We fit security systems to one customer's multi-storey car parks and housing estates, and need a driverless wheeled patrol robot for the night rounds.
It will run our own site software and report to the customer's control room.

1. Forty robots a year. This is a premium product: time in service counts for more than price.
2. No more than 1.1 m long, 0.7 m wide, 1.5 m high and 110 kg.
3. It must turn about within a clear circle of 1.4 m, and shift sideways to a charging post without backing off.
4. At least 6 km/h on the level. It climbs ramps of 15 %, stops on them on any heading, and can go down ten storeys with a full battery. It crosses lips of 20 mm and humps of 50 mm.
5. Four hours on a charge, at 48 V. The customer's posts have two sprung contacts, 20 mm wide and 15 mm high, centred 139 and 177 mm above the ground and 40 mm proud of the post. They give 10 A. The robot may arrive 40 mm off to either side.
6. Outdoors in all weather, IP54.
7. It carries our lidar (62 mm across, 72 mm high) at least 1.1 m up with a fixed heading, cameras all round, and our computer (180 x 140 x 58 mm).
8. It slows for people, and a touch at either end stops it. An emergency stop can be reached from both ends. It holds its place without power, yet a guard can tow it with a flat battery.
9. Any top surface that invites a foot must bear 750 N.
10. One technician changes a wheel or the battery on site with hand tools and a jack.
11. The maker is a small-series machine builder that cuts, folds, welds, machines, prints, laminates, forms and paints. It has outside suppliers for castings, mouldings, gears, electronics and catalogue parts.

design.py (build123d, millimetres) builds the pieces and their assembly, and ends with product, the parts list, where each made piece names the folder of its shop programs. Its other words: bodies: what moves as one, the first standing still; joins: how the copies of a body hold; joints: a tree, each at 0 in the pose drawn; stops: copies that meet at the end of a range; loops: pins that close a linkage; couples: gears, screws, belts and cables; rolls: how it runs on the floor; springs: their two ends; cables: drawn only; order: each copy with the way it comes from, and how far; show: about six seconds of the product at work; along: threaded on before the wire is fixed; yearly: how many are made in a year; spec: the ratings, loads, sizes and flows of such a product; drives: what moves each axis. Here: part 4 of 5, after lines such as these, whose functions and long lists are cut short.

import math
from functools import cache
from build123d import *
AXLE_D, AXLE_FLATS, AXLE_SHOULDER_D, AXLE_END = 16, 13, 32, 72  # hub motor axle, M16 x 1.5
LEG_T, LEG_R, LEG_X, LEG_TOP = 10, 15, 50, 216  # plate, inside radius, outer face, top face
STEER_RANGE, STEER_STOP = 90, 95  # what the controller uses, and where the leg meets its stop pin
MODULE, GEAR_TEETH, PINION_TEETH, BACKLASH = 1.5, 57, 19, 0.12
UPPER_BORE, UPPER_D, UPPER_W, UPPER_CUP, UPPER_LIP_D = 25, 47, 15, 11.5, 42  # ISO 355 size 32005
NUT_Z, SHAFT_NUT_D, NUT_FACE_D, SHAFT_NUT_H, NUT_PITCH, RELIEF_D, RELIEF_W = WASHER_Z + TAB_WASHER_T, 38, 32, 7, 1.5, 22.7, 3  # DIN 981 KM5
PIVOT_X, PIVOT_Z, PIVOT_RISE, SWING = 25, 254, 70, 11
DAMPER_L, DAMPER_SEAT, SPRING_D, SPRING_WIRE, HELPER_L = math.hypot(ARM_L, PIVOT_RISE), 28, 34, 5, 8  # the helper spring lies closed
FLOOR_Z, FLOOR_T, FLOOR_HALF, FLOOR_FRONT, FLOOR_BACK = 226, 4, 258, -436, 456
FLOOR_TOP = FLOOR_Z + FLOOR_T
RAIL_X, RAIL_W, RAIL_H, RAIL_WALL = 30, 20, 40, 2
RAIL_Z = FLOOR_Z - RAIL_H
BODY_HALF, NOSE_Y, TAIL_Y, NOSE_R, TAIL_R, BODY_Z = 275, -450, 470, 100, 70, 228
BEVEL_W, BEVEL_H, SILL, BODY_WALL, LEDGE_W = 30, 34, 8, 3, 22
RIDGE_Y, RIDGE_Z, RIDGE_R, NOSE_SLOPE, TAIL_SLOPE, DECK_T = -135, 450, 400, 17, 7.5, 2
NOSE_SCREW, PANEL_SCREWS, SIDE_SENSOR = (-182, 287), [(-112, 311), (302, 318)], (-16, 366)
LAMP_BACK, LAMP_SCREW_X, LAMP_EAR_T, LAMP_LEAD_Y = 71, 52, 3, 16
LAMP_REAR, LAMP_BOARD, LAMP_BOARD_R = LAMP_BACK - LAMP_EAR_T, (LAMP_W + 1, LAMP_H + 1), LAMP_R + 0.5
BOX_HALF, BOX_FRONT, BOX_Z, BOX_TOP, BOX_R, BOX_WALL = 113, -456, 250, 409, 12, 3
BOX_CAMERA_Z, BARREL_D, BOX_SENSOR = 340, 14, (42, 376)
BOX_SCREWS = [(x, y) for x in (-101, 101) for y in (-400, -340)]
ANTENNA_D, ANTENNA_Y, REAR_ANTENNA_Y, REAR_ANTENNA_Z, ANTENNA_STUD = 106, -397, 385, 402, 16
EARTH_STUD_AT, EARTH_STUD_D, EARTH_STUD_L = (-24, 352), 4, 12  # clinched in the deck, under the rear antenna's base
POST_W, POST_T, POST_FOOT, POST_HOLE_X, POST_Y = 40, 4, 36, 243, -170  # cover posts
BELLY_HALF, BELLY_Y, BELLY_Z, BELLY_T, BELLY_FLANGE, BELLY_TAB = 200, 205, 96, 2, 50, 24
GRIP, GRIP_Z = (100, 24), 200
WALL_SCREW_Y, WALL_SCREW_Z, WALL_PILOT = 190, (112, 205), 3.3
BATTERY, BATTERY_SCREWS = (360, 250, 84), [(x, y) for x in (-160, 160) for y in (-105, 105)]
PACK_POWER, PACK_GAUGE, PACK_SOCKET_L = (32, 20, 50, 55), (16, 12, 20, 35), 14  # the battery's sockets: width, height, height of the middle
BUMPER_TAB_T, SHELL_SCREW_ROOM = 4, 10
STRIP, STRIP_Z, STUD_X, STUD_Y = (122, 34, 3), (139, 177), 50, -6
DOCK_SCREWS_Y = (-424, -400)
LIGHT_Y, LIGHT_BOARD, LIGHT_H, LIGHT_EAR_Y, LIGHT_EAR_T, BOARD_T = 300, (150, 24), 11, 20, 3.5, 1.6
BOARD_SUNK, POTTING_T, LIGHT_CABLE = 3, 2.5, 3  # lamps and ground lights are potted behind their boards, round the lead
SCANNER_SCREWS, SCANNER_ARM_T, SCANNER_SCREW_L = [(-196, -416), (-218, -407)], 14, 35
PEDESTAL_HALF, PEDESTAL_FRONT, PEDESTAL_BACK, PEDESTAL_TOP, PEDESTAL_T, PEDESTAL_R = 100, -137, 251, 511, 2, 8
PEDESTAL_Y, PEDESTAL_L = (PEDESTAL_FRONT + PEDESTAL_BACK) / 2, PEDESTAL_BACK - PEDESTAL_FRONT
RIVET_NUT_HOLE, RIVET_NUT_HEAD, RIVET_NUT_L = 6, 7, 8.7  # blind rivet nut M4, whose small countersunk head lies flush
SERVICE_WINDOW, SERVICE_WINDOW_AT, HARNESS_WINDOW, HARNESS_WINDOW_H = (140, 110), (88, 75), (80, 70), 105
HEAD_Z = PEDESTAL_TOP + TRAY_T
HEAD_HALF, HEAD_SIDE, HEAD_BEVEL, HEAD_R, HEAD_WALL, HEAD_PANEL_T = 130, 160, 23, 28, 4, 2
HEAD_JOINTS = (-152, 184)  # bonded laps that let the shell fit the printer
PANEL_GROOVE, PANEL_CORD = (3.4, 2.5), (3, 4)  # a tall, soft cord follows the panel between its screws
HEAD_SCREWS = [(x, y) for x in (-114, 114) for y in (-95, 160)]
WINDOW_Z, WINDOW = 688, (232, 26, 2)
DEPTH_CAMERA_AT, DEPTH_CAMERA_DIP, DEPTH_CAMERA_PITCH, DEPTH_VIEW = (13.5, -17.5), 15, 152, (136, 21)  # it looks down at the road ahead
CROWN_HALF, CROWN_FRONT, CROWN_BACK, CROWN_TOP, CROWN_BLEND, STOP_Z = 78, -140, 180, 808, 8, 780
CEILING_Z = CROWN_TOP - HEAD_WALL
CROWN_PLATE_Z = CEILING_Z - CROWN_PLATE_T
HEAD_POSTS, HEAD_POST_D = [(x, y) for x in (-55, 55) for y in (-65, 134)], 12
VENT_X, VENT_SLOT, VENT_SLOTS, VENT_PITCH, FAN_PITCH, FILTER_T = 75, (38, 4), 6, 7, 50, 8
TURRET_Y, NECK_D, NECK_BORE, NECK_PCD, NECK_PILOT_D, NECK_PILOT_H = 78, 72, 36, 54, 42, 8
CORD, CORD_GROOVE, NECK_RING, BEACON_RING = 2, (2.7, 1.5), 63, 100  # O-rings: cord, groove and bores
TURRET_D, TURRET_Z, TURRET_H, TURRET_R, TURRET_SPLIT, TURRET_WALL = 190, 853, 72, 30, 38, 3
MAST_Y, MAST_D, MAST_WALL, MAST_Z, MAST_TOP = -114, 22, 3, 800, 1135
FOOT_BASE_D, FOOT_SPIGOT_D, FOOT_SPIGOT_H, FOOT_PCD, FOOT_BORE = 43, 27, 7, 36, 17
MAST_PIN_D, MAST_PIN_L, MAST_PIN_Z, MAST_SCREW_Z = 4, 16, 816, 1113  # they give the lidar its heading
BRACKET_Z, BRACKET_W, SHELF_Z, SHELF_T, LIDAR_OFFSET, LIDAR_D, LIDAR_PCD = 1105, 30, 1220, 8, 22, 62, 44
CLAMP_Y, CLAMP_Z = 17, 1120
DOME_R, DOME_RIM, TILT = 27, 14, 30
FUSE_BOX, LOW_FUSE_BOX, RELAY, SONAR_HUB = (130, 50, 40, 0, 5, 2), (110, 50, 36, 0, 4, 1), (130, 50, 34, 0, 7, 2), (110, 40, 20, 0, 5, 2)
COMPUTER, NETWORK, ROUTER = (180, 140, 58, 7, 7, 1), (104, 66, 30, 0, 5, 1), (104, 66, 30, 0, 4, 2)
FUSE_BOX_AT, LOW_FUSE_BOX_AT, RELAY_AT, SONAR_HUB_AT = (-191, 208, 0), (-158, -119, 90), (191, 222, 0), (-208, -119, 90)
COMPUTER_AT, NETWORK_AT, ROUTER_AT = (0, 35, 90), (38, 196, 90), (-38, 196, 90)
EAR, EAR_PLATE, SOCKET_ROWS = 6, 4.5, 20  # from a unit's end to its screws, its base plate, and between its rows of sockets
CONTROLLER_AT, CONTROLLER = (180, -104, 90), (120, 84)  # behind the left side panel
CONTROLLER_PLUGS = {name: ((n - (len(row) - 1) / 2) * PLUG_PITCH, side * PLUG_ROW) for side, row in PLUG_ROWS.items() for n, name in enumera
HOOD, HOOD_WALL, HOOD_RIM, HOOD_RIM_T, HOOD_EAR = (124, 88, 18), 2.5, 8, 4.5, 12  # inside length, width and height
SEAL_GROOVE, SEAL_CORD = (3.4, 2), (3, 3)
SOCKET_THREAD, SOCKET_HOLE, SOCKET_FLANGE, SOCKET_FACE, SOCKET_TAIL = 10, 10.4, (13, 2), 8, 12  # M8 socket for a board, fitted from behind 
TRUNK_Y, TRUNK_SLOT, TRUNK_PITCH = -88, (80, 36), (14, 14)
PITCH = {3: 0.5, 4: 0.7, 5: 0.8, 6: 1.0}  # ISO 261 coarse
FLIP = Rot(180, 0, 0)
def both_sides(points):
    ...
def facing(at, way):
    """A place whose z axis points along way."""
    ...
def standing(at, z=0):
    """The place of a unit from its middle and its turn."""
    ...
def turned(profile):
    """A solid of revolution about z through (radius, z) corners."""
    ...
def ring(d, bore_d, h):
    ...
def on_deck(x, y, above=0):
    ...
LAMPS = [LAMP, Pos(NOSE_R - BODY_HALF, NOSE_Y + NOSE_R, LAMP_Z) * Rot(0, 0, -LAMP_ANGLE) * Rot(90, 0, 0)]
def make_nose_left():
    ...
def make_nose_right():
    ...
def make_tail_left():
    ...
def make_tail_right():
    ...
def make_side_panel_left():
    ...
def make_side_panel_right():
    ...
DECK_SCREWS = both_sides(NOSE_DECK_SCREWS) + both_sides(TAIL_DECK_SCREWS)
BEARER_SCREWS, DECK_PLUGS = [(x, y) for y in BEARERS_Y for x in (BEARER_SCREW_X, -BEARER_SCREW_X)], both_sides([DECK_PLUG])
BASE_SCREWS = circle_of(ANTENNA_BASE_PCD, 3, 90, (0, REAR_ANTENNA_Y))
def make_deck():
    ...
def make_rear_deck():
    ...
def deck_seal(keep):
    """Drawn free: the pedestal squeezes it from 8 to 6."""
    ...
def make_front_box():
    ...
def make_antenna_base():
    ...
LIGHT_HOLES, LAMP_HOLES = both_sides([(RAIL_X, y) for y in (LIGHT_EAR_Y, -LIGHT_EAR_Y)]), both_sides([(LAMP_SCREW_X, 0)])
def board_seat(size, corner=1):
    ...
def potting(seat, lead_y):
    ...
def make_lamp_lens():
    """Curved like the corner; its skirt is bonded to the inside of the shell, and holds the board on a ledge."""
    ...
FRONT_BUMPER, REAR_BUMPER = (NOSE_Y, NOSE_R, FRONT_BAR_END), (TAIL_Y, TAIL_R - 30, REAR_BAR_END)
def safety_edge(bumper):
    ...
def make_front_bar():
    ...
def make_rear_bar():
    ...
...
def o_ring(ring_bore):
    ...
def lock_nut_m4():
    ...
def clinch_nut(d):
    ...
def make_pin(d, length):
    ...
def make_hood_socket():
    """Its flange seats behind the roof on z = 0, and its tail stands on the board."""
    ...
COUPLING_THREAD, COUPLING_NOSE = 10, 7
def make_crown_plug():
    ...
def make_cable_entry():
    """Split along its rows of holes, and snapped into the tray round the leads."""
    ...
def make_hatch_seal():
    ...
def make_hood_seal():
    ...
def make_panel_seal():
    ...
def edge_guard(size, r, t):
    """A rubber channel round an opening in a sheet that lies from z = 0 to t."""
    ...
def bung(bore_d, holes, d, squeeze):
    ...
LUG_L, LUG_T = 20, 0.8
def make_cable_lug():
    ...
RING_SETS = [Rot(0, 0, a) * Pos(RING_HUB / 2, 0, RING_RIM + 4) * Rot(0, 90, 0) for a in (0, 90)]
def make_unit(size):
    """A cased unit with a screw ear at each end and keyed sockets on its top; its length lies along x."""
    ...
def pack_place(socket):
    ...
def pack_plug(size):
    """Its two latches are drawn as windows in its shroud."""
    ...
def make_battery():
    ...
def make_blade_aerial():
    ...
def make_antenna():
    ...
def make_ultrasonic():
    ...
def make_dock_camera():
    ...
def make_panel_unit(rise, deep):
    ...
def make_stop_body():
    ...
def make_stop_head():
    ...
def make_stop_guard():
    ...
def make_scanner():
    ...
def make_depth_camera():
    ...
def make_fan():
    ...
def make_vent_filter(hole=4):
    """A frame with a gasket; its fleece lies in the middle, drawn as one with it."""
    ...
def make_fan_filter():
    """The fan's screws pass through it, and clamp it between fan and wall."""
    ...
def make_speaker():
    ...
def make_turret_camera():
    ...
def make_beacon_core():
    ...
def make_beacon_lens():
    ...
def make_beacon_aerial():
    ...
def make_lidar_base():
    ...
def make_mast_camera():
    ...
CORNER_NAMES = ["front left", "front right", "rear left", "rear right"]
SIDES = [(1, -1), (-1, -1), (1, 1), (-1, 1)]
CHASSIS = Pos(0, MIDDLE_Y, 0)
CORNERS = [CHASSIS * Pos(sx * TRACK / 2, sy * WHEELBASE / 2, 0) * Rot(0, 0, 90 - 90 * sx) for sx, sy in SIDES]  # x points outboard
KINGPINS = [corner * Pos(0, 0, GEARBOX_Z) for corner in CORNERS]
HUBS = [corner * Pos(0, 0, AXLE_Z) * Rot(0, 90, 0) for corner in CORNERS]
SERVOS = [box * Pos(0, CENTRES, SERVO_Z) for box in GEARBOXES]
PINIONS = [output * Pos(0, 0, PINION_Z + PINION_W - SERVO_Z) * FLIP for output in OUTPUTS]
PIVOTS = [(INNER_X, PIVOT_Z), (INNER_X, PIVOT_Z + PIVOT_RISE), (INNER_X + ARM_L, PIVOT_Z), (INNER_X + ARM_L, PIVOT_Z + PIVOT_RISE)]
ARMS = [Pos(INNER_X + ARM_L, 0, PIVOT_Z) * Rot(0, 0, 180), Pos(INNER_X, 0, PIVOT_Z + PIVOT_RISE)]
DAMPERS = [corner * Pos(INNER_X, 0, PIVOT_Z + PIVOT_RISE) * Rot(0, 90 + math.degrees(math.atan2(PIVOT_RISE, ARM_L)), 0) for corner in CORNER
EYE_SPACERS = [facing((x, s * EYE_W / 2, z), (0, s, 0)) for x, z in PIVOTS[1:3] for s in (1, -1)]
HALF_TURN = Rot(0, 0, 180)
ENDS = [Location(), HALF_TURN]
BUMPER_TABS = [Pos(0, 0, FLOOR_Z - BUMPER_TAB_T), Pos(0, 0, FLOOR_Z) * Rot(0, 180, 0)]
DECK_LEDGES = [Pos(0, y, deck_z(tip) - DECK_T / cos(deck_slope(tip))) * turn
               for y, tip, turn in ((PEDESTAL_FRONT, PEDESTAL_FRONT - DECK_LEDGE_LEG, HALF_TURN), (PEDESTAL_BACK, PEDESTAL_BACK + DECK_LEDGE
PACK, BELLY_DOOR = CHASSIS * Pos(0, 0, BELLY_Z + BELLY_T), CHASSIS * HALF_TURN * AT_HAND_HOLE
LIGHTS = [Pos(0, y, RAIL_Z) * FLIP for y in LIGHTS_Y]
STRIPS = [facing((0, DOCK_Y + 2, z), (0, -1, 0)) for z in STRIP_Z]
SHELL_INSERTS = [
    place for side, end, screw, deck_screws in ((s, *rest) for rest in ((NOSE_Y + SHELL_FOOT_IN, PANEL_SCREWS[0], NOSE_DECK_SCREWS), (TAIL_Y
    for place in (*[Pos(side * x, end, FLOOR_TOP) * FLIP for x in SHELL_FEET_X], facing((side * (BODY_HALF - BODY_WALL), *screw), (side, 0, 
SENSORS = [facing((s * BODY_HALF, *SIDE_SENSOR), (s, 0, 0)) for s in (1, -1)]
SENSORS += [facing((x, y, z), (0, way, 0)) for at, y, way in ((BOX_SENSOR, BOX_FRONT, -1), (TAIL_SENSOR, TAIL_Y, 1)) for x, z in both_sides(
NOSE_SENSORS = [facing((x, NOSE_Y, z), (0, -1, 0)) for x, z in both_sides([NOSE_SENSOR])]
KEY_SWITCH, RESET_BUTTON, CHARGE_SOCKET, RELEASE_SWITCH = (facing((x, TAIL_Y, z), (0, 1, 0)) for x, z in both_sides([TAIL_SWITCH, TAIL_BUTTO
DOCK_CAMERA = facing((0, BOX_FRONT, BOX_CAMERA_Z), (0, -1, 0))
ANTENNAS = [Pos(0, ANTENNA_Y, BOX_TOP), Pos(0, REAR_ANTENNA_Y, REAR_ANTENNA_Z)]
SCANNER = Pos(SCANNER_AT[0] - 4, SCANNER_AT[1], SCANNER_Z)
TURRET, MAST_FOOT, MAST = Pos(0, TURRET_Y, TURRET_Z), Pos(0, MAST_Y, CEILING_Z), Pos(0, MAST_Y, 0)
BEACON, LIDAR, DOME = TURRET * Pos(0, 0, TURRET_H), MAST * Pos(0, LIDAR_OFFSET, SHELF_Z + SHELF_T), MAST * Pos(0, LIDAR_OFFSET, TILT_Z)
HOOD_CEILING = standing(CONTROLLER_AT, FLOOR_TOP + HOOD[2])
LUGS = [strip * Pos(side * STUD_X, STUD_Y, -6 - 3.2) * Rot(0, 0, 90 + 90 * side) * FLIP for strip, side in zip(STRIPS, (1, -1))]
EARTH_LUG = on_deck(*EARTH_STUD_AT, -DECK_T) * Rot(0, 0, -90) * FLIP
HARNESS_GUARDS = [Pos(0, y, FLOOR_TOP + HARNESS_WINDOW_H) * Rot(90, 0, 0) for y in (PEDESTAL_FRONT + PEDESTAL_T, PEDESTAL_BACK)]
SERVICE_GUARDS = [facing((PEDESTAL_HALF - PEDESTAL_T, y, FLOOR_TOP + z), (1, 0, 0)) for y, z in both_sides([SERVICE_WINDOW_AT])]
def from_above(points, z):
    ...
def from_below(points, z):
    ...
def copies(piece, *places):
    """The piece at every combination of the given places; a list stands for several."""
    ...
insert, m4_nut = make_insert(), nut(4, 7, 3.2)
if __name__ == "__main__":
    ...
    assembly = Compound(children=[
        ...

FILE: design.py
        standing(FUSE_BOX_AT, FLOOR_TOP) * make_unit(FUSE_BOX),  # Fuse box-1
        standing(LOW_FUSE_BOX_AT, FLOOR_TOP) * make_unit(LOW_FUSE_BOX),  # Fuse box 12 V-1
        standing(RELAY_AT, FLOOR_TOP) * make_unit(RELAY),  # Safety relay-1
        standing(SONAR_HUB_AT, FLOOR_TOP) * make_unit(SONAR_HUB),  # Sonar hub-1
        *copies(cap_screw(4, 8), from_above(UNIT_SCREWS, FLOOR_TOP + EAR_PLATE)),  # Unit screw
        HOOD_CEILING * Pos(0, 0, -SOCKET_TAIL - BOARD_T) * make_controller_board(),  # Controller board-1
        standing(CONTROLLER_AT, FLOOR_TOP) * make_controller_hood(),  # Controller hood-1
        standing(CONTROLLER_AT, FLOOR_TOP + SEAL_GROOVE[1]) * make_hood_seal(),  # Hood seal-1
        *copies(make_hood_socket(), HOOD_CEILING, from_above(CONTROLLER_PLUGS.values(), 0)),  # Hood socket
        *copies(nut(SOCKET_THREAD, 12, 2.5), HOOD_CEILING, from_above(CONTROLLER_PLUGS.values(), HOOD_WALL)),  # Socket nut
        *copies(cap_screw(4, 8), from_above(HOOD_SCREWS, FLOOR_TOP + HOOD_RIM_T)),  # Hood screw
        CHASSIS * make_belly_pan(),  # Belly pan-1
        *copies(edge_guard(GRIP, GRIP[1] / 2, BELLY_T), CHASSIS, ENDS, facing((BELLY_HALF - BELLY_T, 0, GRIP_Z), (1, 0, 0))),  # Grip guard
        CHASSIS * make_belly_wall(),  # Belly wall-1
        CHASSIS * HALF_TURN * make_rear_belly_wall(),  # Rear belly wall-1
        *copies(clinch_nut(4), BELLY_DOOR, from_below(BELLY_HATCH_SCREWS, -BELLY_T)),  # Hatch nut
        BELLY_DOOR * make_belly_hatch(),  # Belly hatch-1
        *copies(button_screw(4, 8), BELLY_DOOR, from_above(BELLY_HATCH_SCREWS, BELLY_T)),  # Hatch screw
        *copies(tapping_screw(4.2, 9.5), CHASSIS, ENDS, [facing((s * BELLY_HALF, -WALL_SCREW_Y, z), (s, 0, 0)) for s in (1, -1) for z in WALL_SCREW_Z]),  # Wall screw
        PACK * make_battery(),  # Battery-1
        PACK * pack_place(PACK_POWER) * pack_plug(PACK_POWER),  # Battery plug-1
        PACK * pack_place(PACK_GAUGE) * pack_plug(PACK_GAUGE),  # Gauge plug-1
        *copies(button_screw(6, 12), CHASSIS, from_below(BATTERY_SCREWS, BELLY_Z)),  # Battery screw
        *copies(button_screw(5, 10), from_below(BELLY_FEET, FLOOR_Z - BELLY_T)),  # Belly screw
        *copies(cap_screw(6, 8), from_below(LOCK_FEET, FLOOR_Z - BELLY_T)),  # Belly lock screw
        *copies(make_light_board(), LIGHTS, Pos(0, 0, BOARD_SUNK)),  # Light board
        *copies(potting(board_seat(LIGHT_BOARD), 0), LIGHTS),  # Light potting
        *copies(make_light_cover(), LIGHTS),  # Light cover
        *copies(tapping_screw(2.9, 9.5), LIGHTS, from_above(LIGHT_HOLES, LIGHT_EAR_T)),  # Light screw
        Pos(0, 0, 0) * make_dock_housing(),  # Dock housing-1
        *copies(make_dock_strip(), STRIPS),  # Dock strip
        *copies(make_pin(4, 20), STRIPS, from_below(both_sides([(STUD_X, STUD_Y)]), STRIP[2])),  # Dock stud
        *copies(m4_nut, STRIPS, from_below(both_sides([(STUD_X, STUD_Y)]), -6)),  # Dock nut
        *copies(make_cable_lug(), LUGS),  # Cable lug
        *copies(lock_nut_m4(), LUGS, Pos(0, 0, LUG_T)),  # Lug nut
        *copies(tapping_screw(4.2, 13), from_below(both_sides([(RAIL_X, y) for y in DOCK_SCREWS_Y]), RAIL_Z - 5)),  # Dock screw
        Pos(0, 0, FLOOR_Z) * make_front_bar(),  # Front bar-1
        Pos(0, 0, FLOOR_Z) * HALF_TURN * make_rear_bar(),  # Rear bar-1
        Pos(0, 0, FLOOR_Z) * safety_edge(FRONT_BUMPER),  # Front safety edge-1
        Pos(0, 0, FLOOR_Z) * HALF_TURN * safety_edge(REAR_BUMPER),  # Rear safety edge-1
        *copies(make_bumper_tab(), BUMPER_TABS),  # Bumper tab
        *copies(make_rear_bumper_tab(), HALF_TURN, BUMPER_TABS),  # Rear bumper tab
        *copies(cap_screw(6, 10), from_below(BUMPER_SCREWS, FLOOR_Z - BUMPER_TAB_T)),  # Bumper screw
        Pos(0, 0, 0) * make_scanner_housing(),  # Scanner housing-1
        SCANNER * make_scanner(),  # Corner scanner-1
        SCANNER * Pos(0, 0, 4) * nut(12, 15, 2.8),  # Scanner nut-1
        *copies(cap_screw(4, SCANNER_SCREW_L), from_below(SCANNER_SCREWS, FLOOR_TOP - SCANNER_SCREW_L)),  # Scanner screw
        Pos(0, POST_Y, FLOOR_TOP) * make_cover_post_left(),  # Cover post left-1
        Pos(0, POST_Y, FLOOR_TOP) * make_cover_post_right(),  # Cover post right-1
        *copies(cap_screw(4, 8), from_above(POST_SCREWS, FLOOR_TOP + POST_T)),  # Post screw
        Pos(0, 0, 0) * make_nose_left(),  # Nose left-1
        Pos(0, 0, 0) * make_nose_right(),  # Nose right-1
        Pos(0, 0, 0) * make_tail_left(),  # Tail left-1
        Pos(0, 0, 0) * make_tail_right(),  # Tail right-1
        *copies(insert, SHELL_INSERTS),  # Shell insert
        *copies(button_screw(4, 12), from_below(SHELL_FEET, FLOOR_Z)),  # Shell screw
        Pos(0, 0, 0) * make_side_panel_left(),  # Side panel left-1
        Pos(0, 0, 0) * make_side_panel_right(),  # Side panel right-1
        *copies(button_screw(4, 10), [facing((s * BODY_HALF, *at), (s, 0, 0)) for s in (1, -1) for at in PANEL_SCREWS]),  # Side screw
        *copies(button_screw(4, 8), [facing((s * BODY_HALF, *NOSE_SCREW), (s, 0, 0)) for s in (1, -1)]),  # Nose screw
        *copies(make_lamp_lens(), LAMPS),  # Lamp lens
        *copies(make_lamp_board(), LAMPS, Pos(0, 0, LAMP_REAR + BOARD_SUNK)),  # Lamp board
        *copies(potting(board_seat(LAMP_BOARD, LAMP_BOARD_R), LAMP_LEAD_Y), LAMPS, Pos(0, 0, LAMP_REAR)),  # Lamp potting
        *copies(tapping_screw(2.9, 9.5), LAMPS, from_below(LAMP_HOLES, LAMP_REAR)),  # Lamp screw
        *copies(make_ultrasonic(), SENSORS),  # Ultrasonic sensor
        *copies(make_ultrasonic(), NOSE_SENSORS),  # Nose sensor
        KEY_SWITCH * make_panel_unit(10, 40),  # Key switch-1
        CHARGE_SOCKET * make_panel_unit(6, 24),  # Charge socket-1
        RESET_BUTTON * make_panel_unit(3, 30),  # Reset button-1
        RELEASE_SWITCH * make_panel_unit(10, 30),  # Release switch-1
        *copies(nut(22, 26, 2.5), [KEY_SWITCH, RESET_BUTTON, CHARGE_SOCKET, RELEASE_SWITCH], Pos(0, 0, -BODY_WALL) * FLIP),  # Panel nut
        Pos(0, 0, 0) * make_deck(),  # Deck-1
        Pos(0, 0, 0) * make_rear_deck(),  # Rear deck-1
        on_deck(*EARTH_STUD_AT) * FLIP * make_pin(EARTH_STUD_D, EARTH_STUD_L),  # Earth stud-1
        EARTH_LUG * make_cable_lug(),  # Earth lug-1
        EARTH_LUG * Pos(0, 0, LUG_T) * lock_nut_m4(),  # Earth nut-1
        Pos(0, 0, 0) * deck_seal(Keep.TOP),  # Deck seal-1
        Pos(0, 0, 0) * deck_seal(Keep.BOTTOM),  # Rear deck seal-1
        *copies(button_screw(4, 10), [on_deck(x, y) for x, y in DECK_SCREWS]),  # Deck screw
        *copies(button_screw(4, 12), [on_deck(x, y) for x, y in BEARER_SCREWS]),  # Bearer screw
        *copies(make_crown_plug(), [on_deck(x, y) for x, y in DECK_PLUGS]),  # Deck plug
        Pos(0, 0, 0) * make_front_box(),  # Front box-1
        *copies(insert, [on_deck(x, y) * FLIP for x, y in BOX_SCREWS]),  # Box insert
        *copies(button_screw(4, 10), [on_deck(x, y, -DECK_T) * FLIP for x, y in BOX_SCREWS]),  # Box screw
        DOCK_CAMERA * make_dock_camera(),  # Dock camera-1
        DOCK_CAMERA * Pos(0, 0, -BOX_WALL) * FLIP * nut(BARREL_D, 17, 2.8),  # Camera nut-1
        Pos(0, 0, 0) * make_antenna_base(),  # Antenna base-1
        *copies(tapping_screw(4.2, 13), [on_deck(x, y, -DECK_T) * FLIP for x, y in BASE_SCREWS]),  # Antenna base screw
        *copies(make_antenna(), ANTENNAS),  # Antenna
        *copies(nut(ANTENNA_STUD, 19, 2.8), ANTENNAS, Pos(0, 0, -BOX_WALL) * FLIP),  # Antenna nut
        Pos(0, PEDESTAL_Y, 0) * make_pedestal_half_left(),  # Pedestal half left-1
        Pos(0, PEDESTAL_Y, 0) * make_pedestal_half_right(),  # Pedestal half right-1
        *copies(make_deck_ledge(), DECK_LEDGES),  # Deck ledge
        *copies(make_deck_bearer(), BEARERS),  # Deck bearer
        *copies(make_rivet_nut(), BEARERS, BEARER_HOLES),  # Rivet nut
        *copies(edge_guard(HARNESS_WINDOW, 12, PEDESTAL_T), HARNESS_GUARDS),  # Harness guard
        *copies(edge_guard(SERVICE_WINDOW, 15, PEDESTAL_T), Pos(0, PEDESTAL_Y, 0), ENDS, SERVICE_GUARDS),  # Window guard
        *copies(clinch_nut(5), from_below(TRAY_SCREWS, PEDESTAL_TOP - PEDESTAL_T)),  # Clinch nut
        *copies(cap_screw(4, 8), from_above(PEDESTAL_FEET, FLOOR_TOP + PEDESTAL_T)),  # Pedestal screw
        Pos(0, 0, PEDESTAL_TOP) * make_head_tray(),  # Head tray-1
        *copies(clinch_nut(4), from_below(TRAY_NUTS, PEDESTAL_TOP)),  # Tray nut
        Pos(0, TRUNK_Y, PEDESTAL_TOP) * make_cable_entry(),  # Cable entry-1
        *copies(cap_screw(5, 8), from_above(TRAY_SCREWS, HEAD_Z)),  # Tray screw
        *copies(make_head_post(), from_above(HEAD_POSTS, HEAD_Z)),  # Head post
        *copies(button_screw(5, 12), from_below(HEAD_POSTS, PEDESTAL_TOP)),  # Head post screw
        *copies(countersunk_screw(5, 16), from_above(HEAD_POSTS, CEILING_Z)),  # Crown screw
        *copies(make_crown_plug(), from_above(HEAD_POSTS, CROWN_TOP)),  # Crown plug
        standing(COMPUTER_AT, HEAD_Z) * make_unit(COMPUTER),  # Computer-1
        standing(NETWORK_AT, HEAD_Z) * make_unit(NETWORK),  # Network switch-1
        standing(ROUTER_AT, HEAD_Z) * make_unit(ROUTER),  # Router-1
        *copies(make_blade_aerial(), AERIALS),  # Blade aerial
        *copies(cap_screw(4, 10), from_above(TRAY_NUTS, HEAD_Z + EAR_PLATE)),  # Computer screw
        Pos(0, 0, HEAD_Z + SEAL_GROOVE[1]) * make_hatch_seal(),  # Hatch seal-1
        Pos(0, 0, 0) * make_head_face(),  # Head face-1
        Pos(0, 0, 0) * make_head_roof(),  # Head roof-1
        Pos(0, 0, 0) * make_head_side_left(),  # Head side left-1

        Pos(0, 0, 0) * make_head_side_right(),  # Head side right-1
        Pos(0, 0, 0) * make_head_back(),  # Head back-1
        *copies(insert, PANEL_PLACES + from_below(HEAD_SCREWS, HEAD_Z)),  # Head insert
        *copies(button_screw(4, 10), from_below(HEAD_SCREWS, PEDESTAL_TOP)),  # Head screw
        *copies(make_panel_seal(), [Plane.YZ.offset(x).location for x in (HEAD_SIDE - PANEL_GROOVE[1], PANEL_GROOVE[1] - HEAD_SIDE - PANEL_CORD[1])]),  # Panel seal
        *copies(make_head_panel(), [Plane.YZ.offset(x).location for x in (HEAD_SIDE, -HEAD_SIDE - HEAD_PANEL_T)]),  # Head panel
        *copies(button_screw(4, 10), PANEL_PLACES, Pos(0, 0, HEAD_PANEL_T)),  # Head panel screw
        AT_WINDOW * Pos(0, 0, -WINDOW[2]) * make_head_window(),  # Head window-1
        DEPTH_CAMERA * make_depth_camera(),  # Depth camera-1
        *copies(tapping_screw(2.9, 9.5), DEPTH_CAMERA, from_below(both_sides([(DEPTH_CAMERA_PITCH / 2, 0)]), -2)),  # Depth camera screw
        AT_OUTLET * Pos(0, 0, -HEAD_WALL) * FLIP * make_vent_filter(),  # Vent filter-1
        AT_FAN * Pos(0, 0, -HEAD_WALL) * FLIP * make_fan_filter(),  # Fan filter-1
        AT_FAN * Pos(0, 0, -HEAD_WALL - FILTER_T) * FLIP * make_fan(),  # Fan-1
        *copies(button_screw(4, 20), AT_FAN, from_above(FAN_HOLES, 0)),  # Fan screw
        AT_SPEAKER * Pos(0, 0, -HEAD_WALL) * FLIP * make_speaker(),  # Loudspeaker-1
        *copies(button_screw(4, 12), [AT_SPEAKER, AT_OUTLET], from_above(FAN_HOLES, 0)),  # Vent screw
        *copies(make_stop_guard(), STOP_BUTTONS),  # Stop guard
        *copies(make_stop_body(), STOP_BUTTONS),  # Stop switch
        *copies(make_stop_head(), STOP_BUTTONS),  # Stop button
        *copies(slotted_nut(22, 28, 3.5, 3, 1.5), STOP_BUTTONS, Pos(0, 0, -HEAD_WALL) * FLIP),  # Stop nut
        Pos(0, 0, 0) * make_crown_plate(),  # Crown plate-1
        Pos(0, TURRET_Y, CROWN_TOP) * make_neck(),  # Neck-1
        Pos(0, TURRET_Y, CROWN_TOP - CORD_GROOVE[1] / 2) * o_ring(NECK_RING),  # Neck ring-1
        TURRET * Pos(0, 0, NECK_PILOT_H) * bung(NECK_BORE, [(0, 0), WIFI_LEAD, *CAMERA_LEADS], 3, 1),  # Neck bung-1
        *copies(cap_screw(5, 20), Pos(0, TURRET_Y, 0), from_below(NECK_HOLES, CROWN_PLATE_Z)),  # Neck screw
        TURRET * make_turret_bowl(),  # Turret bowl-1
        *copies(button_screw(5, 12), TURRET, from_above(NECK_HOLES, TURRET_WALL)),  # Bowl screw
        *copies(insert, TURRET, from_above(TURRET_HOLES, TURRET_SPLIT)),  # Turret insert
        *copies(make_turret_camera(), TURRET, CAMERA_PLACES),  # Turret camera
        TURRET * make_turret_cap(),  # Turret cap-1
        *copies(cap_screw(4, 16), TURRET, from_above(TURRET_HOLES, TURRET_SPLIT + 8)),  # Cap screw
        BEACON * make_beacon_core(),  # Beacon-1
        BEACON * Pos(0, 0, -CORD_GROOVE[1] / 2) * o_ring(BEACON_RING),  # Beacon ring-1
        BEACON * make_beacon_lens(),  # Beacon lens-1
        BEACON * make_beacon_aerial(),  # Beacon aerial-1
        *copies(button_screw(4, 12), BEACON, from_below(BEACON_HOLES, -TURRET_WALL)),  # Beacon screw
        MAST_FOOT * make_mast_foot(),  # Mast foot-1
        MAST_FOOT * Pos(0, 0, FOOT_LIP_Z - CORD_GROOVE[1] / 2) * o_ring(FOOT_BASE_D),  # Foot ring-1
        *copies(cap_screw(4, 20), MAST, from_below(FOOT_HOLES, CROWN_PLATE_Z)),  # Foot screw
        MAST_FOOT * FOOT_PIN * FLIP * make_pin(MAST_PIN_D, MAST_PIN_L),  # Mast pin-1
        MAST * Pos(0, 0, MAST_Z) * make_mast(),  # Mast-1
        MAST * Pos(0, 0, MAST_TOP) * bung(MAST_D - 2 * MAST_WALL, [(0, -3), (0, 3)], 4, 0.8),  # Mast bung-1
        MAST * make_mast_bracket(),  # Mast bracket-1
        MAST * facing((BRACKET_W / 2, 0, MAST_SCREW_Z), (1, 0, 0)) * button_screw(4, 8),  # Bracket screw-1
        MAST * facing((BRACKET_W / 2, CLAMP_Y, CLAMP_Z), (1, 0, 0)) * button_screw(4, 35),  # Clamp screw-1
        MAST * facing((-BRACKET_W / 2, CLAMP_Y, CLAMP_Z), (-1, 0, 0)) * lock_nut_m4(),  # Clamp nut-1
        LIDAR * make_lidar_base(),  # Lidar-1
        LIDAR * turned([(0, 18), (LIDAR_D / 2 - 0.5, 18), (LIDAR_D / 2 - 0.5, 64), (0, 64)]),  # Lidar window-1
        LIDAR * turned([(0, 64), (LIDAR_D / 2, 64), (LIDAR_D / 2, 71), (LIDAR_D / 2 - 1, 72), (0, 72)]),  # Lidar cap-1
        *copies(cap_screw(3, 10), MAST, from_below(LIDAR_HOLES, SHELF_Z + 4)),  # Lidar screw
        DOME * make_mast_camera(),  # Mast camera-1
        *copies(ring(9, 4.3, 0.8), DOME, [facing((s * DOME_R, 0, 0), (s, 0, 0)) for s in (1, -1)]),  # Friction washer
        *copies(button_screw(4, 12), DOME, [facing((s * (EAR_X + EAR_T), 0, 0), (s, 0, 0)) for s in (1, -1)]),  # Tilt screw
    ])


# ---------------------------------------------------------------- the product

def made(name, material, finish):
    return {name: {"folder": name.lower().replace(" ", "_"), "material": material, "finish": finish}}


def bought(name, what, finish=None, grams=None, material=None, threads=None):
    entry = {"bought": what, "finish": finish, "grams": grams, "material": material, "threads": threads}
    return {name: {word: value for word, value in entry.items() if value}}


def thread(d, start, end, male=False, pitch=None):
    return {"male": male, "d": d, "pitch": pitch or PITCH[d], "from": list(start), "to": list(end)}


def at(place, x=0, y=0, z=0):
    return [round(v, 3) for v in (place * Pos(x, y, z)).position]


def way(place, z=1):
    return [round(b - a, 4) for a, b in zip(place.position, (place * Pos(0, 0, z)).position)]


def named(piece, count, start=1):
    return [f"{piece}-{n}" for n in range(start, start + count)]


def of(piece, k, each=1):
    """The copies that belong to corner, side or end k."""
    return named(piece, each, k * each + 1)


STEEL, S355, SHEET, BAR, NYLON = "mild steel S235", "structural steel S355", "aluminium 5052-H32", "aluminium 6061-T6", "PA12"
BLACK, WHITE, BLUE, DARK = "#17181b paint", "#e9e9e6 paint", "#1766ae paint", "#2b2c30 plastic"
HUB_MOTOR = ("hub servo motor 8 inch, 48 V 250 W, planetary 5:1, 13 N m, 30 N m peak, 180 rpm, serial safety encoder, spring brake 20 N m 24 V with release screw, "
             "solid tyre 200 x 70, short lead 3 x 1.5 + 6 x 0.25 mm2, IP66")
SERVO = "planetary servo gear motor 60 mm, 48 V 140 W, 16:1, 6.5 N m, 14 N m peak, 190 rpm, with CAN driver, IP65"
# The seats lie 70.2 apart at ride height: the closed helper takes 8, and the main spring 62.2, at which it carries 240 N. At full droop
# (80.9) the main spring is free and the helper, 13.9 long, keeps it seated with 22 N; at full bump (58.5) the main spring is 14 short of solid.
DAMPER = "coil-over spring damper 126 x 22, eyes 12 x 20, with bump stop and threaded seat, spring 50 N/mm, free length 67, and helper spring of 2 N/mm, 25 long, 8 when closed"
LOWER_UNIT, UPPER_UNIT = "taper roller bearing 32006, 30 x 55 x 17", "taper roller bearing 32005, 25 x 47 x 15"
HOOD_SOCKET = "sealed circular connector M8 A, 4 pins, panel, rear mount, with pins for a board, 30 V, 3 A, IP67"
ENCODER = "absolute magnetic ring encoder, 18 bit, ring 41 on a 20 shaft, potted reader with top outlet, 5 V, IP67"
STOP = "compact emergency stop button 22 mm, 18 deep, 30 mm head, twist release, 2 NC, 3 A, IP65"
BEACON_UNIT, LIDAR_UNIT = "warning beacon 124 mm, 18 diodes, 12 V 5 W, with Wi-Fi stub aerial and its coax, IP66", "lidar, 32 lines, 62 x 72, 8 W, power over Ethernet, IP67"
# Machine screws, set screws and plain nuts are set with medium threadlocker; the screws of covers have a nylon patch instead.
SCREWS = {
    "ISO4762 M6x16": ["Upright screw"], "ISO4762 M6x10": ["Bumper screw"], "ISO4762 M6x8": ["Belly lock screw"],
    "ISO4762 M5x25": ["Lid screw"], "ISO4762 M5x20": ["Neck screw"], "ISO4762 M5x16": ["Servo screw"], "ISO4762 M5x8": ["Tray screw"],
    "ISO4762 M4x35": ["Scanner screw"], "ISO4762 M4x20": ["Foot screw"], "ISO4762 M4x16": ["Cap screw"], "ISO4762 M4x10": ["Computer screw"],
    "ISO4762 M4x8": ["Hood screw", "Unit screw", "Post screw", "Pedestal screw"],
    "ISO4762 M3x35": ["Reader screw"], "ISO4762 M3x10": ["Lidar screw"], "ISO10642 M6x18": ["Leg screw"], "ISO10642 M5x16": ["Crown screw"],
    "ISO7380 M6x12": ["Battery screw"], "ISO7380 M5x12": ["Head post screw", "Bowl screw"], "ISO7380 M5x10": ["Belly screw"], "ISO7380 M4x35": ["Clamp screw"], "ISO7380 M4x20": ["Fan screw"],
    "ISO7380 M4x12": ["Tilt screw", "Shell screw", "Vent screw", "Beacon screw", "Bearer screw"], "ISO7380 M4x10": ["Side screw", "Deck screw", "Box screw", "Head screw", "Head panel screw", "Clip screw"],
    "ISO7380 M4x8": ["Nose screw", "Hatch screw", "Bracket screw"], "ISO4026 M4x5": ["Pinion set screw", "Encoder set screw"],
    "TAPPING 4.2x13": ["Dock screw", "Antenna base screw"], "TAPPING 4.2x9.5": ["Wall screw"], "TAPPING 2.9x9.5": ["Light screw", "Lamp screw", "Depth camera screw"],
    "INSERT M4x8": ["Shell insert", "Box insert", "Head insert", "Turret insert"], "CLINCH M5": ["Clinch nut"], "CLINCH M4": ["Tray nut", "Hatch nut"], "STUD M4x20": ["Dock stud"], "STUD M4x12": ["Earth stud"],
    "ISO4032 M4": ["Dock nut"], "ISO10511 M4": ["Lug nut", "Earth nut", "Clamp nut"], "ISO4032 M16x1.5": ["Axle nut"], "ISO7089 M16": ["Axle washer"], "NYLON M4": ["Friction washer"],
    "ISO2338 5x16": ["Dowel"], "ISO2338 4x16": ["Mast pin"], "DIN6799 6": ["Pin clip"],
    "ORING 43x2": ["Foot ring"], "ORING 63x2": ["Neck ring"], "ORING 100x2": ["Beacon ring"]}
BRIGHT = ["Side screw", "Nose screw", "Head panel screw", "Wall screw", "Dock stud", "Dock nut", "Lug nut", "Earth stud", "Earth nut", "Pin clip", "Mast pin"]
MADE = [
    (STEEL, BLACK, ["Floor", "Rail", "Bulkhead", "Shear web", "Tow eye", "Cover post left", "Cover post right", "Bumper tab", "Rear bumper tab"]), (S355, BLACK, ["Leg", "Front bar", "Rear bar"]),
    ("alloy steel 42CrMo4", "nickel", ["Pivot pin"]), ("acetal (POM)", "black plastic", ["Eye spacer"]), ("stainless steel 303", "stainless steel", ["Seal sleeve"]),
    ("steel C45", "zinc steel", ["Kingpin"]), ("steel C45", "blackened steel", ["Steering gear", "Pinion"]), ("copper", "nickel", ["Dock strip"]),
    (BAR, BLACK, ["Mast foot", "Mast"]), (BAR, "aluminium", ["Wishbone", "Upright", "Gear case", "Gear lid", "Head post", "Crown plate", "Deck bearer"]), (BAR, BLUE, ["Neck"]),
    (SHEET, BLACK, ["Belly pan", "Belly wall", "Rear belly wall", "Belly hatch", "Deck", "Rear deck", "Pedestal half left", "Pedestal half right", "Deck ledge", "Head tray"]), (SHEET, WHITE, ["Head panel"]),
    (NYLON, WHITE, ["Nose left", "Nose right", "Tail left", "Tail right"]), ("ABS", WHITE, ["Side panel left", "Side panel right"]),
    (NYLON, BLUE, ["Head face", "Head roof", "Head side left", "Head side right", "Head back"]),
    (NYLON, BLACK, ["Front box", "Antenna base", "Dock housing", "Scanner housing", "Turret bowl", "Turret cap"]), (NYLON, "#3c3c41 paint", ["Mast bracket"]),
    (NYLON, "light grey plastic", ["Controller hood"]),
    ("PETG", "#1d1e22 plastic", ["Lamp lens"]), ("resin", "#2a22ee plastic", ["Light cover"]), ("acrylic", "#101322 plastic", ["Head window"]),
    ("FR4", "green", ["Controller board", "Light board", "Lamp board"])]


def fine(d, pitch, z0, z1, male=False):
    return [thread(d, (0, 0, z0), (0, 0, z1), male, pitch)]


def threads_at(d, points, z0, z1):
    return [thread(d, (x, y, z0), (x, y, z1)) for x, y in points]


PIECES = {}
for entry in (
    *[made(name, material, finish) for material, finish, names in MADE for name in names],
    *[bought(name, what, "stainless steel" if name in BRIGHT else None) for what, names in SCREWS.items() for name in names],
    bought("Bush", "flanged composite bush 8 x 10 x 9.5, flange 15", "dark grey paint", 2.6, "steel backed, bronze and ptfe lined"),
    bought("Lower bearing outer ring", LOWER_UNIT, "ground steel", 56, "bearing steel 100Cr6"), bought("Lower bearing inner ring", LOWER_UNIT, "ground steel", 114, "bearing steel 100Cr6"),
    bought("Upper bearing outer ring", UPPER_UNIT, "ground steel", 36, "bearing steel 100Cr6"), bought("Upper bearing inner ring", UPPER_UNIT, "ground steel", 74, "bearing steel 100Cr6"),
    bought("Kingpin nut", "slotted shaft nut DIN 981 KM5, M25x1.5, 38 x 7", "zinc steel", 30, "steel", fine(UPPER_BORE, NUT_PITCH, 0, SHAFT_NUT_H)),
    bought("Tab washer", "tab washer DIN 5406 MB5, 25 x 42 x 1.25", "zinc steel", 6, "steel"),
    bought("Lower seal", "rotary shaft seal 40 x 55 x 7, type AS, nbr", "black rubber", 17, "rubber"), bought("Upper seal", "rotary shaft seal 30 x 47 x 7, type AS, nbr", "black rubber", 16, "rubber"),
    bought("Rivet nut", "blind rivet nut M4, small countersunk head, sheet 0.5-3, steel", "zinc steel", 1.1, "zinc steel", [thread(4, (0, 0, -4), (0, 0, -RIVET_NUT_L))]),
    bought("Steering stop", "hardened dowel pin 10 m6 x 40, steel, ISO 8734", "ground steel", 24.5, "bearing steel 100Cr6"),
    bought("Pin shim", "shim ring DIN 988, 8 x 14 x 1", "stainless steel", 0.8, "stainless steel"),
    bought("Reader spacer", "aluminium round spacer M3 x 20, plain, outside 6", "aluminium", 1.1, "aluminium"),
    bought("Cable grommet", "rubber sleeve grommet for a 14 bore, 10 inside, 8 long, slit", "black rubber", 1.2, "rubber EPDM"),
    bought("Hood socket", HOOD_SOCKET, "nickel", 6.3, "brass, nickel plated", fine(SOCKET_THREAD, 0.75, 0, SOCKET_FACE, True)),  # its gasket, contacts, pins and legs are left undrawn
    bought("Socket nut", "hex lock nut M10x0.75, 12 across flats, 2.5 high", "nickel", 1, "brass", fine(SOCKET_THREAD, 0.75, 0, 2.5)),
    bought("Cable entry", "split rubber cable entry 80 x 36 for a 3 wall, nine leads, IP65", "black rubber", 26, "rubber EPDM"),
    bought("Crown plug", "rubber blanking plug for a 12 hole", "#1766ae rubber", 0.7, "rubber EPDM"),
    bought("Deck plug", "rubber blanking plug for a 12 hole", "black rubber", 0.7, "rubber EPDM"),
    *[bought(name, "two-part polyurethane potting resin, soft", "black rubber", grams, "polyurethane") for name, grams in (("Light potting", 11), ("Lamp potting", 11))],
    bought("Neck bung", "rubber sealing insert for a 36 bore and eight 3 cables, slit", "black rubber", 14, "rubber EPDM"),
    bought("Hatch seal", "soft foam sealing cord 3 x 3, 1245 long", "black rubber", 2, "foam"),
    bought("Hood seal", "soft foam sealing cord 3 x 3, 445 long", "black rubber", 1, "foam"),
    bought("Panel seal", "extra-soft closed-cell foam sealing cord 3 x 4, 1175 long, ASTM D1056 2A0", "black rubber", 2.5, "foam"),
    bought("Mast bung", "rubber sealing insert for a 16 bore and two 4 cables, slit", "black rubber", 3, "rubber EPDM"),
    *[bought(name, f"rubber edge channel for sheet {t} thick, {long} long", "black rubber", grams, "rubber EPDM")
      for name, t, long, grams in (("Floor guard", FLOOR_T, 190, 3), ("Grip guard", BELLY_T, 230, 3), ("Harness guard", PEDESTAL_T, 280, 3), ("Window guard", PEDESTAL_T, 475, 6))],
    bought("Cable clip", "P-clip 12 mm, 10 wide, hole M4", "black plastic", 1, "pa6"),
    bought("Wheel plug", "in-line locking plug 12 mm, 3 x 20 A and 6 signal pins, 60 V, IP67", "black plastic", 8, "pa6", fine(COUPLING_THREAD, 0.75, 0, COUPLING_NOSE, True)),
    bought("Wheel socket", "in-line locking socket 12 mm, 3 x 20 A and 6 signal pins, 60 V, IP67", "black plastic", 8, "pa6", fine(COUPLING_THREAD, 0.75, 0, COUPLING_NOSE + 1)),
    bought("Battery plug", "latching right-angle power plug, 2 poles and pilot, 100 V 80 A, touch-proof, IP67", "orange plastic", 70, "pa6"),
    bought("Gauge plug", "latching signal plug, 4 poles, 30 V 3 A, IP67", "black plastic", 10, "pa6"),
    *[bought(name, "tubular cable lug 4 mm2, hole M4, tinned", "tin", 3, "copper") for name in ("Cable lug", "Earth lug")],
    bought("Gear key", "parallel key DIN 6885 A 8 x 7 x 16", "steel", 6.3, "steel C45"),
    bought("Damper body", DAMPER, "#2b2c30 paint", 95, "aluminium"), bought("Damper rod", DAMPER, "chrome", 70, "steel"),
    bought("Damper spring", DAMPER, "red paint", 95, "spring steel"), bought("Helper spring", DAMPER, "red paint", 18, "spring steel"),
    bought("Encoder ring", ENCODER, "blackened steel", 102, STEEL, [thread(4, at(p), at(p, z=-5)) for p in RING_SETS]),
    bought("Encoder reader", ENCODER, "zinc", 32, "zinc die casting"),
    bought("Steering servo", SERVO, "#2b2c30 paint", 900, "aluminium"), bought("Servo output", SERVO, "steel", 110, "steel"),
    bought("Hub stator", HUB_MOTOR, "blackened steel", 1700, "steel", fine(AXLE_D, 1.5, LEG_X - 6, AXLE_END, True)),
    bought("Hub rotor", HUB_MOTOR, "aluminium", 800, "aluminium"), bought("Tyre", HUB_MOTOR, "black rubber", 1200, "rubber"),
    bought("Battery", "LiFePO4 battery 48 V 20 Ah, 40 A, 80 A peak, with fuse, protection circuit, pilot contact, thermistor and charge gauge on CAN, IP65", DARK, 9500, "aluminium",
           threads_at(6, BATTERY_SCREWS, 0, 12)),
    bought("Wheel driver", "dual hub motor servo driver 48 V, 2 x 15 A, 30 A peak, CAN, 24 V brake outputs, brake chopper, fused servo feeds with safe cut-off, encoder outputs, IP65", "#2b2c30 paint", 430, "aluminium"),
    bought("Brake resistor", "aluminium-housed brake resistor 4.7 ohm 120 W, 1200 W for 5 s, with thermal switch, IP65", "aluminium", 280, "aluminium"),
    bought("Converter 12 V", "DC-DC converter 48 V to 12 V, 20 A, potted, IP67", "aluminium", 300, "aluminium"),
    bought("Converter 24 V", "DC-DC converter 48 V to 24 V, 5 A, potted, IP67", "aluminium", 280, "aluminium"),
    bought("Contactor", "DC contactor 48 V 100 A, coil 12 to 36 V, with precharge and mirror contact, sealed, IP67", DARK, 190, "pa6"),
    bought("Fuse box", "fuse box 80 V: slow main fuse 40 A, keyed main relay, minus bar, five fused ways, IP65", DARK, 260, "pa6"),
    bought("Fuse box 12 V", "blade fuse box 32 V, 25 A: three ways fused 3, 5 and 7.5 A, IP65", DARK, 110, "pa6"),
    bought("Charge diode", "ideal diode 80 V, 2 x 20 A, with a contact that signals voltage at its input, potted, IP67", "aluminium", 140, "aluminium"),
    bought("Sonar hub", "bus distributor for eight sensors, 12 V 2 A, IP67", DARK, 70, "pa6"),
    bought("Safety relay", "programmable two-channel safety relay 24 V, 6 A, PL d, with safe speed, direction and distance for four encoders, monitored reset and contactor feedback, IP65",
           "yellow plastic", 320, "pa6"),
    bought("Inertial sensor", "inertial sensor, 6 axes, 5 V, IP67", "red paint", 25, "aluminium"),
    bought("Front safety edge", "safety contact edge 20 x 18, 900 long, two channels, IP65", "#3a3b3e rubber", 250, "rubber EPDM"),
    bought("Rear safety edge", "safety contact edge 20 x 18, 700 long, two channels, IP65", "#3a3b3e rubber", 195, "rubber EPDM"),
    bought("Deck seal", "foam sealing cord 8 x 8, 590 long, self-adhesive", "black rubber", 6, "foam"),
    bought("Rear deck seal", "foam sealing cord 8 x 8, 590 long, self-adhesive", "black rubber", 6, "foam"),
    bought("Corner scanner", "laser scanner 40 mm, 360 degrees, 5 V 1 W, stem M12", "black plastic", 50, "pc", fine(12, 1.5, 1, 11, True)),
    bought("Scanner nut", "hex lock nut M12x1.5, 15 across flats, 2.8 high", "nickel", 2, "brass", fine(12, 1.5, 0, 2.8)),
    *[bought(name, "ultrasonic sensor 22 mm in a snap-in rubber sleeve, 12 V 0.2 W, bus, IP67", finish, 14, "rubber EPDM") for name, finish in (("Ultrasonic sensor", "black plastic"), ("Nose sensor", WHITE))],
    bought("Dock camera", "docking camera, barrel M14, 5 V 1 W, IP67", "aluminium", 12, "aluminium", fine(BARREL_D, 1, -1, -25, True)),
    bought("Camera nut", "hex lock nut M14x1, 17 across flats, 2.8 high", "nickel", 2, "brass", fine(BARREL_D, 1, 0, 2.8)),
    bought("Key switch", "panel key switch 22 mm, 2 positions, maintained, 60 V 3 A, IP65", "chrome", 45, "zinc", fine(22, 1, -1, -12, True)),
    bought("Charge socket", "panel charging socket 22 mm, 2 poles, 60 V 15 A, with sealing cap", "black plastic", 20, "pa6", fine(22, 1, -1, -12, True)),
    bought("Reset button", "sealed panel button 22 mm, momentary, 24 V 2 A", "stainless steel", 30, "stainless steel", fine(22, 1, -1, -12, True)),
    bought("Release switch", "short panel key switch 22 mm, 30 deep, spring return, key free only at rest, 24 V 2 A, IP65", "chrome", 40, "zinc", fine(22, 1, -1, -12, True)),
    bought("Panel nut", "hex lock nut M22x1, 26 across flats, 2.5 high", "nickel", 4, "brass", fine(22, 1, 0, 2.5)),
    bought("Antenna", "GNSS antenna 106 mm, stud M16, 5 V 0.2 W, IP67", "#dfe2e6 plastic", 180, "asa", fine(ANTENNA_STUD, 1.5, -1, -13, True)),
    bought("Antenna nut", "hex lock nut M16x1.5, 19 across flats, 2.8 high", "nickel", 3, "brass", fine(ANTENNA_STUD, 1.5, 0, 2.8)),
    bought("Computer", "fanless computer 12 V 40 W, with CAN port terminated by 120 ohm, GNSS receiver, camera inputs and audio amplifier", "#2b2c30 paint", 1300, "aluminium"),
    bought("Network switch", "Ethernet switch, 5 ports, four with power over Ethernet (30 W in all), 12 V 3 W for itself", "grey paint", 260, "aluminium"),
    bought("Router", "5G router 12 V 6 W, with four cellular and one Wi-Fi SMA socket", "grey paint", 220, "aluminium"),
    bought("Blade aerial", "self-adhesive 5G blade aerial 100 x 20 x 3, 0.6 to 6 GHz, needs no ground plane, with coax and SMA plug", "black plastic", 10, "abs"),
    bought("Depth camera", "depth camera 124 x 29 x 26, USB, 5 V 3 W", DARK, 115, "aluminium"),
    bought("Fan", "axial fan 60 x 60 x 15, 12 V 1.5 W, 28 m3/h, tapped M4", "black plastic", 41, "pbt", threads_at(4, FAN_HOLES, 0, 15)),
    bought("Vent filter", "fan filter 60 x 60 x 8 with fleece and gasket, IP54, tapped M4", "black plastic", 16, "pa6", threads_at(4, FAN_HOLES, 0, FILTER_T)),
    bought("Fan filter", "fan filter 60 x 60 x 8 with fleece and gasket, IP54, plain holes 4.5", "black plastic", 16, "pa6"),
    bought("Loudspeaker", "loudspeaker 60 x 60, 8 ohm 10 W, waterproof, with rim gasket, tapped M4", "black plastic", 130, "abs", threads_at(4, FAN_HOLES, 0, 9)),
    bought("Stop guard", "guard for a 22 mm emergency stop", "#e8a62a plastic", 12, "pa6"),
    bought("Stop switch", STOP, "black plastic", 42, "pa6", fine(22, 1, -0.5, -13, True)), bought("Stop button", STOP, "#a3211a plastic", 9, "pa6"),
    bought("Stop nut", "slotted ring or lock nut M22x1, 4 slots, 28 x 3.5", "nickel", 7, "brass", fine(22, 1, 0, 3.5)),
    bought("Turret camera", "vehicle camera 23 x 23, sealed, 12 V 1 W over coax", "#4a4d55 plastic", 24, "aluminium"),
    bought("Beacon", BEACON_UNIT, "#33343b plastic", 170, "abs", threads_at(4, BEACON_HOLES, 0, 11)),
    bought("Beacon lens", BEACON_UNIT, "clear", 50, "pc"), bought("Beacon aerial", BEACON_UNIT, DARK, 6, "abs"),
    bought("Lidar", LIDAR_UNIT, "aluminium", 130, "aluminium", threads_at(3, [(x, 0) for x, _ in LIDAR_HOLES], 0, 8)),
    bought("Lidar window", LIDAR_UNIT, "#1c1d20 plastic", 130, "pc"), bought("Lidar cap", LIDAR_UNIT, "#77787c paint", 30, "aluminium"),
    bought("Mast camera", "dome camera 54 mm, 3 W, power over Ethernet, IP66", DARK, 110, "aluminium", [thread(4, (s * DOME_R, 0, 0), (s * (DOME_R - 9), 0, 0)) for s in (1, -1)]),
):
    PIECES.update(entry)
PIECES["Rivet nut"]["set"] = True


def put(names, direction=None, travel=60):
    step = {"put": [names] if isinstance(names, str) else names}
    return {**step, "from": list(direction), "travel": travel} if direction else step


def put_along(names, places, travel=30):
    """Each copy comes in along its own axis."""
    return [put(name, way(place), travel) for name, place in zip(names, places)]


def put_by(names, *moves):
    return {**put(names), "path": [list(move) for move in moves]}


def pour(name):
    return {**put(name), "in_place": "poured"}


def group(name, *steps):
    return {"group": name, "steps": list(steps)}


def joined(firsts, second, how):
    return [[first, second, how] for first in firsts]


ABOVE, BELOW, AHEAD, BEHIND, LEFT, RIGHT = (0, 0, 1), (0, 0, -1), (0, -1, 0), (0, 1, 0), (1, 0, 0), (-1, 0, 0)
BODIES, JOINTS, LOOPS, STOPS, COUPLES, SPRINGS, DRIVES, CORNER_STEPS = {"frame": ["Floor-1"]}, [], [], [], [], [], [], []
# Frame and bumpers: MIG stitch welds. Pedestal and its ledges: TIG seams. Head shell, window, lenses, mast, deck bearers and safety edges: two-part adhesive.
# Foam cords and blade aerials are self-adhesive.
JOINS = joined(named("Rail", 2) + named("Bulkhead", 4) + named("Shear web", 2), "Floor-1", "weld")
JOINS += [join for k in (0, 1) for join in joined(of("Bulkhead", k, 2), f"Shear web-{k + 1}", "weld")]
JOINS += joined(named("Rail", 2), "Tow eye-1", "weld")

for k, (name, (sx, sy), corner) in enumerate(zip(CORNER_NAMES, SIDES, CORNERS)):
    def one(piece):
        return f"{piece}-{k + 1}"

    def hinge(joint, on, moves, point, axis, **more):
        return {"name": f"{name} {joint}", "type": "hinge", "on": on if on == "frame" else f"{name} {on}", "moves": f"{name} {moves}", "at": point, "axis": axis, **more}

    arms, pins, clips, shims, spacers = of("Wishbone", k, 2), of("Pivot pin", k, 4), of("Pin clip", k, 4), of("Pin shim", k, 2), of("Eye spacer", k, 4)
    bushes = [of("Bush", 2 * k + n, 4) for n in (0, 1)]
    outers, inners = ([one(f"{level} bearing {part} ring") for level in ("Lower", "Upper")] for part in ("outer", "inner"))
    seals = [one("Lower seal"), one("Upper seal")]
    pivots, lengthwise, out, inboard = [at(corner, x, 0, z) for x, z in PIVOTS], [0, -sx, 0], (sx, 0, 0), (-sx, 0, 0)
    BODIES.update({f"{name} {body}": members for body, members in {
        "lower arm": [arms[0], *bushes[0]], "upper arm": [arms[1], *bushes[1]],
        "damper": [one("Damper body"), one("Helper spring"), one("Damper spring"), *spacers[:2]], "damper rod": [one("Damper rod"), *spacers[2:]],
        "carrier": [*map(one, ("Gear case", "Gear lid", "Upright", "Steering stop", "Encoder reader", "Steering servo")), *outers, *seals, *pins[2:], *clips[2:], *of("Reader spacer", k, 2),
                    *of("Upright screw", k, 4), *of("Dowel", k, 2), *of("Lid screw", k, 4), *of("Reader screw", k, 2), *of("Servo screw", k, 4)],
        "pinion": [*map(one, ("Pinion", "Servo output", "Pinion set screw"))],
        "leg": [*map(one, ("Leg", "Kingpin", "Cable grommet", "Gear key", "Steering gear", "Kingpin nut", "Encoder ring", "Hub stator", "Axle washer", "Axle nut")), *inners,
                *map(one, ("Seal sleeve", "Tab washer", "Wheel socket", "Wheel plug", "Cable clip", "Clip screw")), *of("Encoder set screw", k, 2), *of("Leg screw", k, 4)],
        "wheel": [one("Hub rotor"), one("Tyre")]}.items()})
    JOINTS += [
        hinge("suspension", "frame", "lower arm", pivots[0], lengthwise, range=[-SWING, SWING]),
        hinge("lower pivot", "lower arm", "carrier", pivots[2], lengthwise),
        hinge("upper pivot", "frame", "upper arm", pivots[1], lengthwise),
        hinge("damper eye", "frame", "damper", pivots[1], lengthwise),
        {**hinge("damper stroke", "damper", "damper rod", pivots[2], way(DAMPERS[k])), "type": "slide"},
        hinge("steer", "carrier", "leg", at(KINGPINS[k], z=KEY_Z), [0, 0, 1], range=[-STEER_STOP, STEER_STOP]),
        hinge("servo", "carrier", "pinion", at(SERVOS[k]), [0, 0, 1]),
        hinge("drive", "leg", "wheel", at(HUBS[k]), [1, 0, 0])]
    LOOPS += [{"between": [f"{name} upper arm", f"{name} carrier"], "at": pivots[3], "axis": lengthwise},
              {"between": [f"{name} damper rod", f"{name} carrier"], "at": pivots[2], "axis": lengthwise}]
    STOPS += [{"joint": f"{name} suspension", "at": end, "between": [one("Damper rod"), one("Damper body")]} for end in (-SWING, SWING)]
    STOPS += [{"joint": f"{name} steer", "at": end, "between": [one("Leg"), one("Steering stop")]} for end in (-STEER_STOP, STEER_STOP)]
    COUPLES += [{"follows": f"{name} servo", "drive": f"{name} steer", "ratio": -GEAR_TEETH / PINION_TEETH, "between": [one("Pinion"), one("Steering gear")]}]
    SPRINGS += [{"copy": one("Damper spring"), "from": [f"{name} damper", at(DAMPERS[k], z=DAMPER_SEAT + HELPER_L)], "to": [f"{name} damper rod", at(DAMPERS[k], z=DAMPER_L - DAMPER_SEAT)]}]
    DRIVES += [{"joint": f"{name} steer", "by": [one("Steering servo"), one("Servo output")], "rated": 19, "peak": 40, "speed": 180, "brake": False},
               {"joint": f"{name} drive", "by": [one("Hub stator"), one("Hub rotor")], "rated": 13, "peak": 30, "speed": 1080, "brake": True}]
    JOINS += joined(bushes[0], arms[0], "press") + joined(bushes[1], arms[1], "press") + [[clip, pin, "snap"] for clip, pin in zip(clips, pins)]
    JOINS += joined([outers[0], seals[0], one("Steering stop"), *of("Dowel", k, 2)], one("Gear case"), "press") + joined([outers[1], seals[1]], one("Gear lid"), "press")
    JOINS += joined([*inners, one("Steering gear"), one("Seal sleeve"), one("Cable grommet")], one("Kingpin"), "press") + [[one("Wheel socket"), one("Cable clip"), "clamp"]]
    JOINS += joined(spacers[:2], one("Damper body"), "press") + joined(spacers[2:], one("Damper rod"), "press")
    # The lower cone is backed by a tube from above while the kingpin is pressed through it. The lead with the socket is laid in the kingpin before
    # the leg is screwed on, and stays there; the wheel's own short lead follows its axle through the leg and is plugged last.
    CORNER_STEPS += [
        group(f"{name} lid", put(one("Gear lid")), put(outers[1], ABOVE, 30)),
        group(f"{name} servo", put([one("Steering servo"), one("Servo output")]), put(one("Pinion"), BELOW, 40), put(one("Pinion set screw"), way(PINIONS[k] * PINION_SET), 30)),
        group(f"{name} socket", put(one("Wheel socket")), put(one("Cable clip"), BELOW, 20)),
        group(f"{name} module", put(one("Gear case")), put([outers[0], one("Steering stop")], BELOW, 30), put(of("Dowel", k, 2), ABOVE, 20),
              put(inners[0], BELOW, 50), put(seals[0], BELOW, 35), put(one("Kingpin"), BELOW, 125), put_by(one("Gear key"), (6 * sx, 0, 0), (0, 0, 80)),
              put(one("Steering gear"), ABOVE, 80), put(f"@{name} lid", ABOVE), put(of("Lid screw", k, 4), ABOVE), put(inners[1], ABOVE), put(one("Seal sleeve"), ABOVE, 45),
              put(seals[1], ABOVE, 45), put(one("Tab washer"), ABOVE, 35), put(one("Kingpin nut"), ABOVE, 35), put(one("Encoder ring"), ABOVE, 30),
              *put_along(of("Encoder set screw", k, 2), [KINGPINS[k] * p for p in RING_SETS]),
              put(of("Reader spacer", k, 2), ABOVE, 45), put(one("Encoder reader"), ABOVE, 30), put(of("Reader screw", k, 2), ABOVE, 55), put(f"@{name} servo", ABOVE, 85), put(of("Servo screw", k, 4), ABOVE, 100),
              put(one("Leg"), BELOW, 30), put(of("Leg screw", k, 4), BELOW, 140), put(one("Upright"), inboard, 30), put(of("Upright screw", k, 4), inboard, 50),
              put([one("Hub stator"), one("Hub rotor"), one("Tyre")], inboard, 150), put(one("Axle washer"), out, 30), put(one("Axle nut"), out, 30),
              put(one("Cable grommet"), ABOVE, 70), put(f"@{name} socket", out, 30), put(one("Clip screw"), out, 30), put_by(one("Wheel plug"), (0, 0, -10), (30 * sx, 0, 0))),
        group(f"{name} damper", put([one("Damper body"), one("Damper rod"), one("Helper spring"), one("Damper spring")]), *put_along(spacers, [corner * p for p in EYE_SPACERS], 20)),
        *[group(f"{name} arm {n + 1}", put(arms[n]), *put_along(bushes[n], [corner * ARMS[n] * seat for seat in BUSH_SEATS], 20)) for n in (0, 1)],
        put(f"@{name} arm 1", ABOVE, 120), put(pins[0], (0, sy, 0), 115), put_by(shims[0], (0, -10 * sy, 0), (0, 0, 100)), put(clips[0], ABOVE, 100),
        put(f"@{name} damper", ABOVE, 120),
        put(f"@{name} arm 2", ABOVE, 60), put(pins[1], (0, sy, 0), 115), put_by(shims[1], (0, -10 * sy, 0), (0, 0, 30)), put(clips[1], ABOVE, 30),
        put(f"@{name} module", out, 150), put(pins[2], (0, sy, 0), 115), put(clips[2], ABOVE, 100), put(pins[3], (0, sy, 0), 115), put(clips[3], ABOVE, 30)]

BODIES["mast camera"] = ["Mast camera-1", *named("Tilt screw", 2)]
JOINTS += [{"name": "camera tilt", "type": "hinge", "on": "frame", "moves": "mast camera", "at": at(DOME), "axis": [1, 0, 0], "range": [-TILT, TILT], "holds_by": ["Friction washer-1", "Mast camera-1"]}]
STOPS += [{"joint": "camera tilt", "at": end, "between": ["Mast camera-1", "Mast bracket-1"]} for end in (-TILT, TILT)]

SHELLS = ["Nose left-1", "Nose right-1", "Tail left-1", "Tail right-1"]
SIDE_PANELS, BARS, EDGES = ["Side panel left-1", "Side panel right-1"], ["Front bar-1", "Rear bar-1"], ["Front safety edge-1", "Rear safety edge-1"]
HALVES, TABS = ["Pedestal half left-1", "Pedestal half right-1"], [named("Bumper tab", 2), named("Rear bumper tab", 2)]
HEAD_PLACES = dict(zip(named("Head insert", 12), PANEL_PLACES + from_below(HEAD_SCREWS, HEAD_Z)))
BACK_INSERTS = [name for name, place in HEAD_PLACES.items() if place.position.Y > HEAD_JOINTS[1]]

JOINS += [["Hood seal-1", "Controller hood-1", "glue"]] + joined(named("Hood socket", len(CONTROLLER_PLUGS)), "Controller board-1", "solder")
JOINS += joined(named("Hatch nut", 2), "Rear belly wall-1", "press") + joined(["Battery plug-1", "Gauge plug-1"], "Battery-1", "snap") + joined(named("Deck plug", 2), "Deck-1", "press")
HEAD_SIDES = ["Head side left-1", "Head side right-1"]
SIDE_INSERTS = [[name for name, place in HEAD_PLACES.items() if name not in BACK_INSERTS and side * place.position.X > 0] for side in (1, -1)]
# The brass inserts are knurled and melted in with a hot tip
for k in range(4):
    JOINS += joined(of("Shell insert", k, 5), SHELLS[k], "press") + joined(of("Rivet nut", k, 2), f"Deck bearer-{k + 1}", "stake")
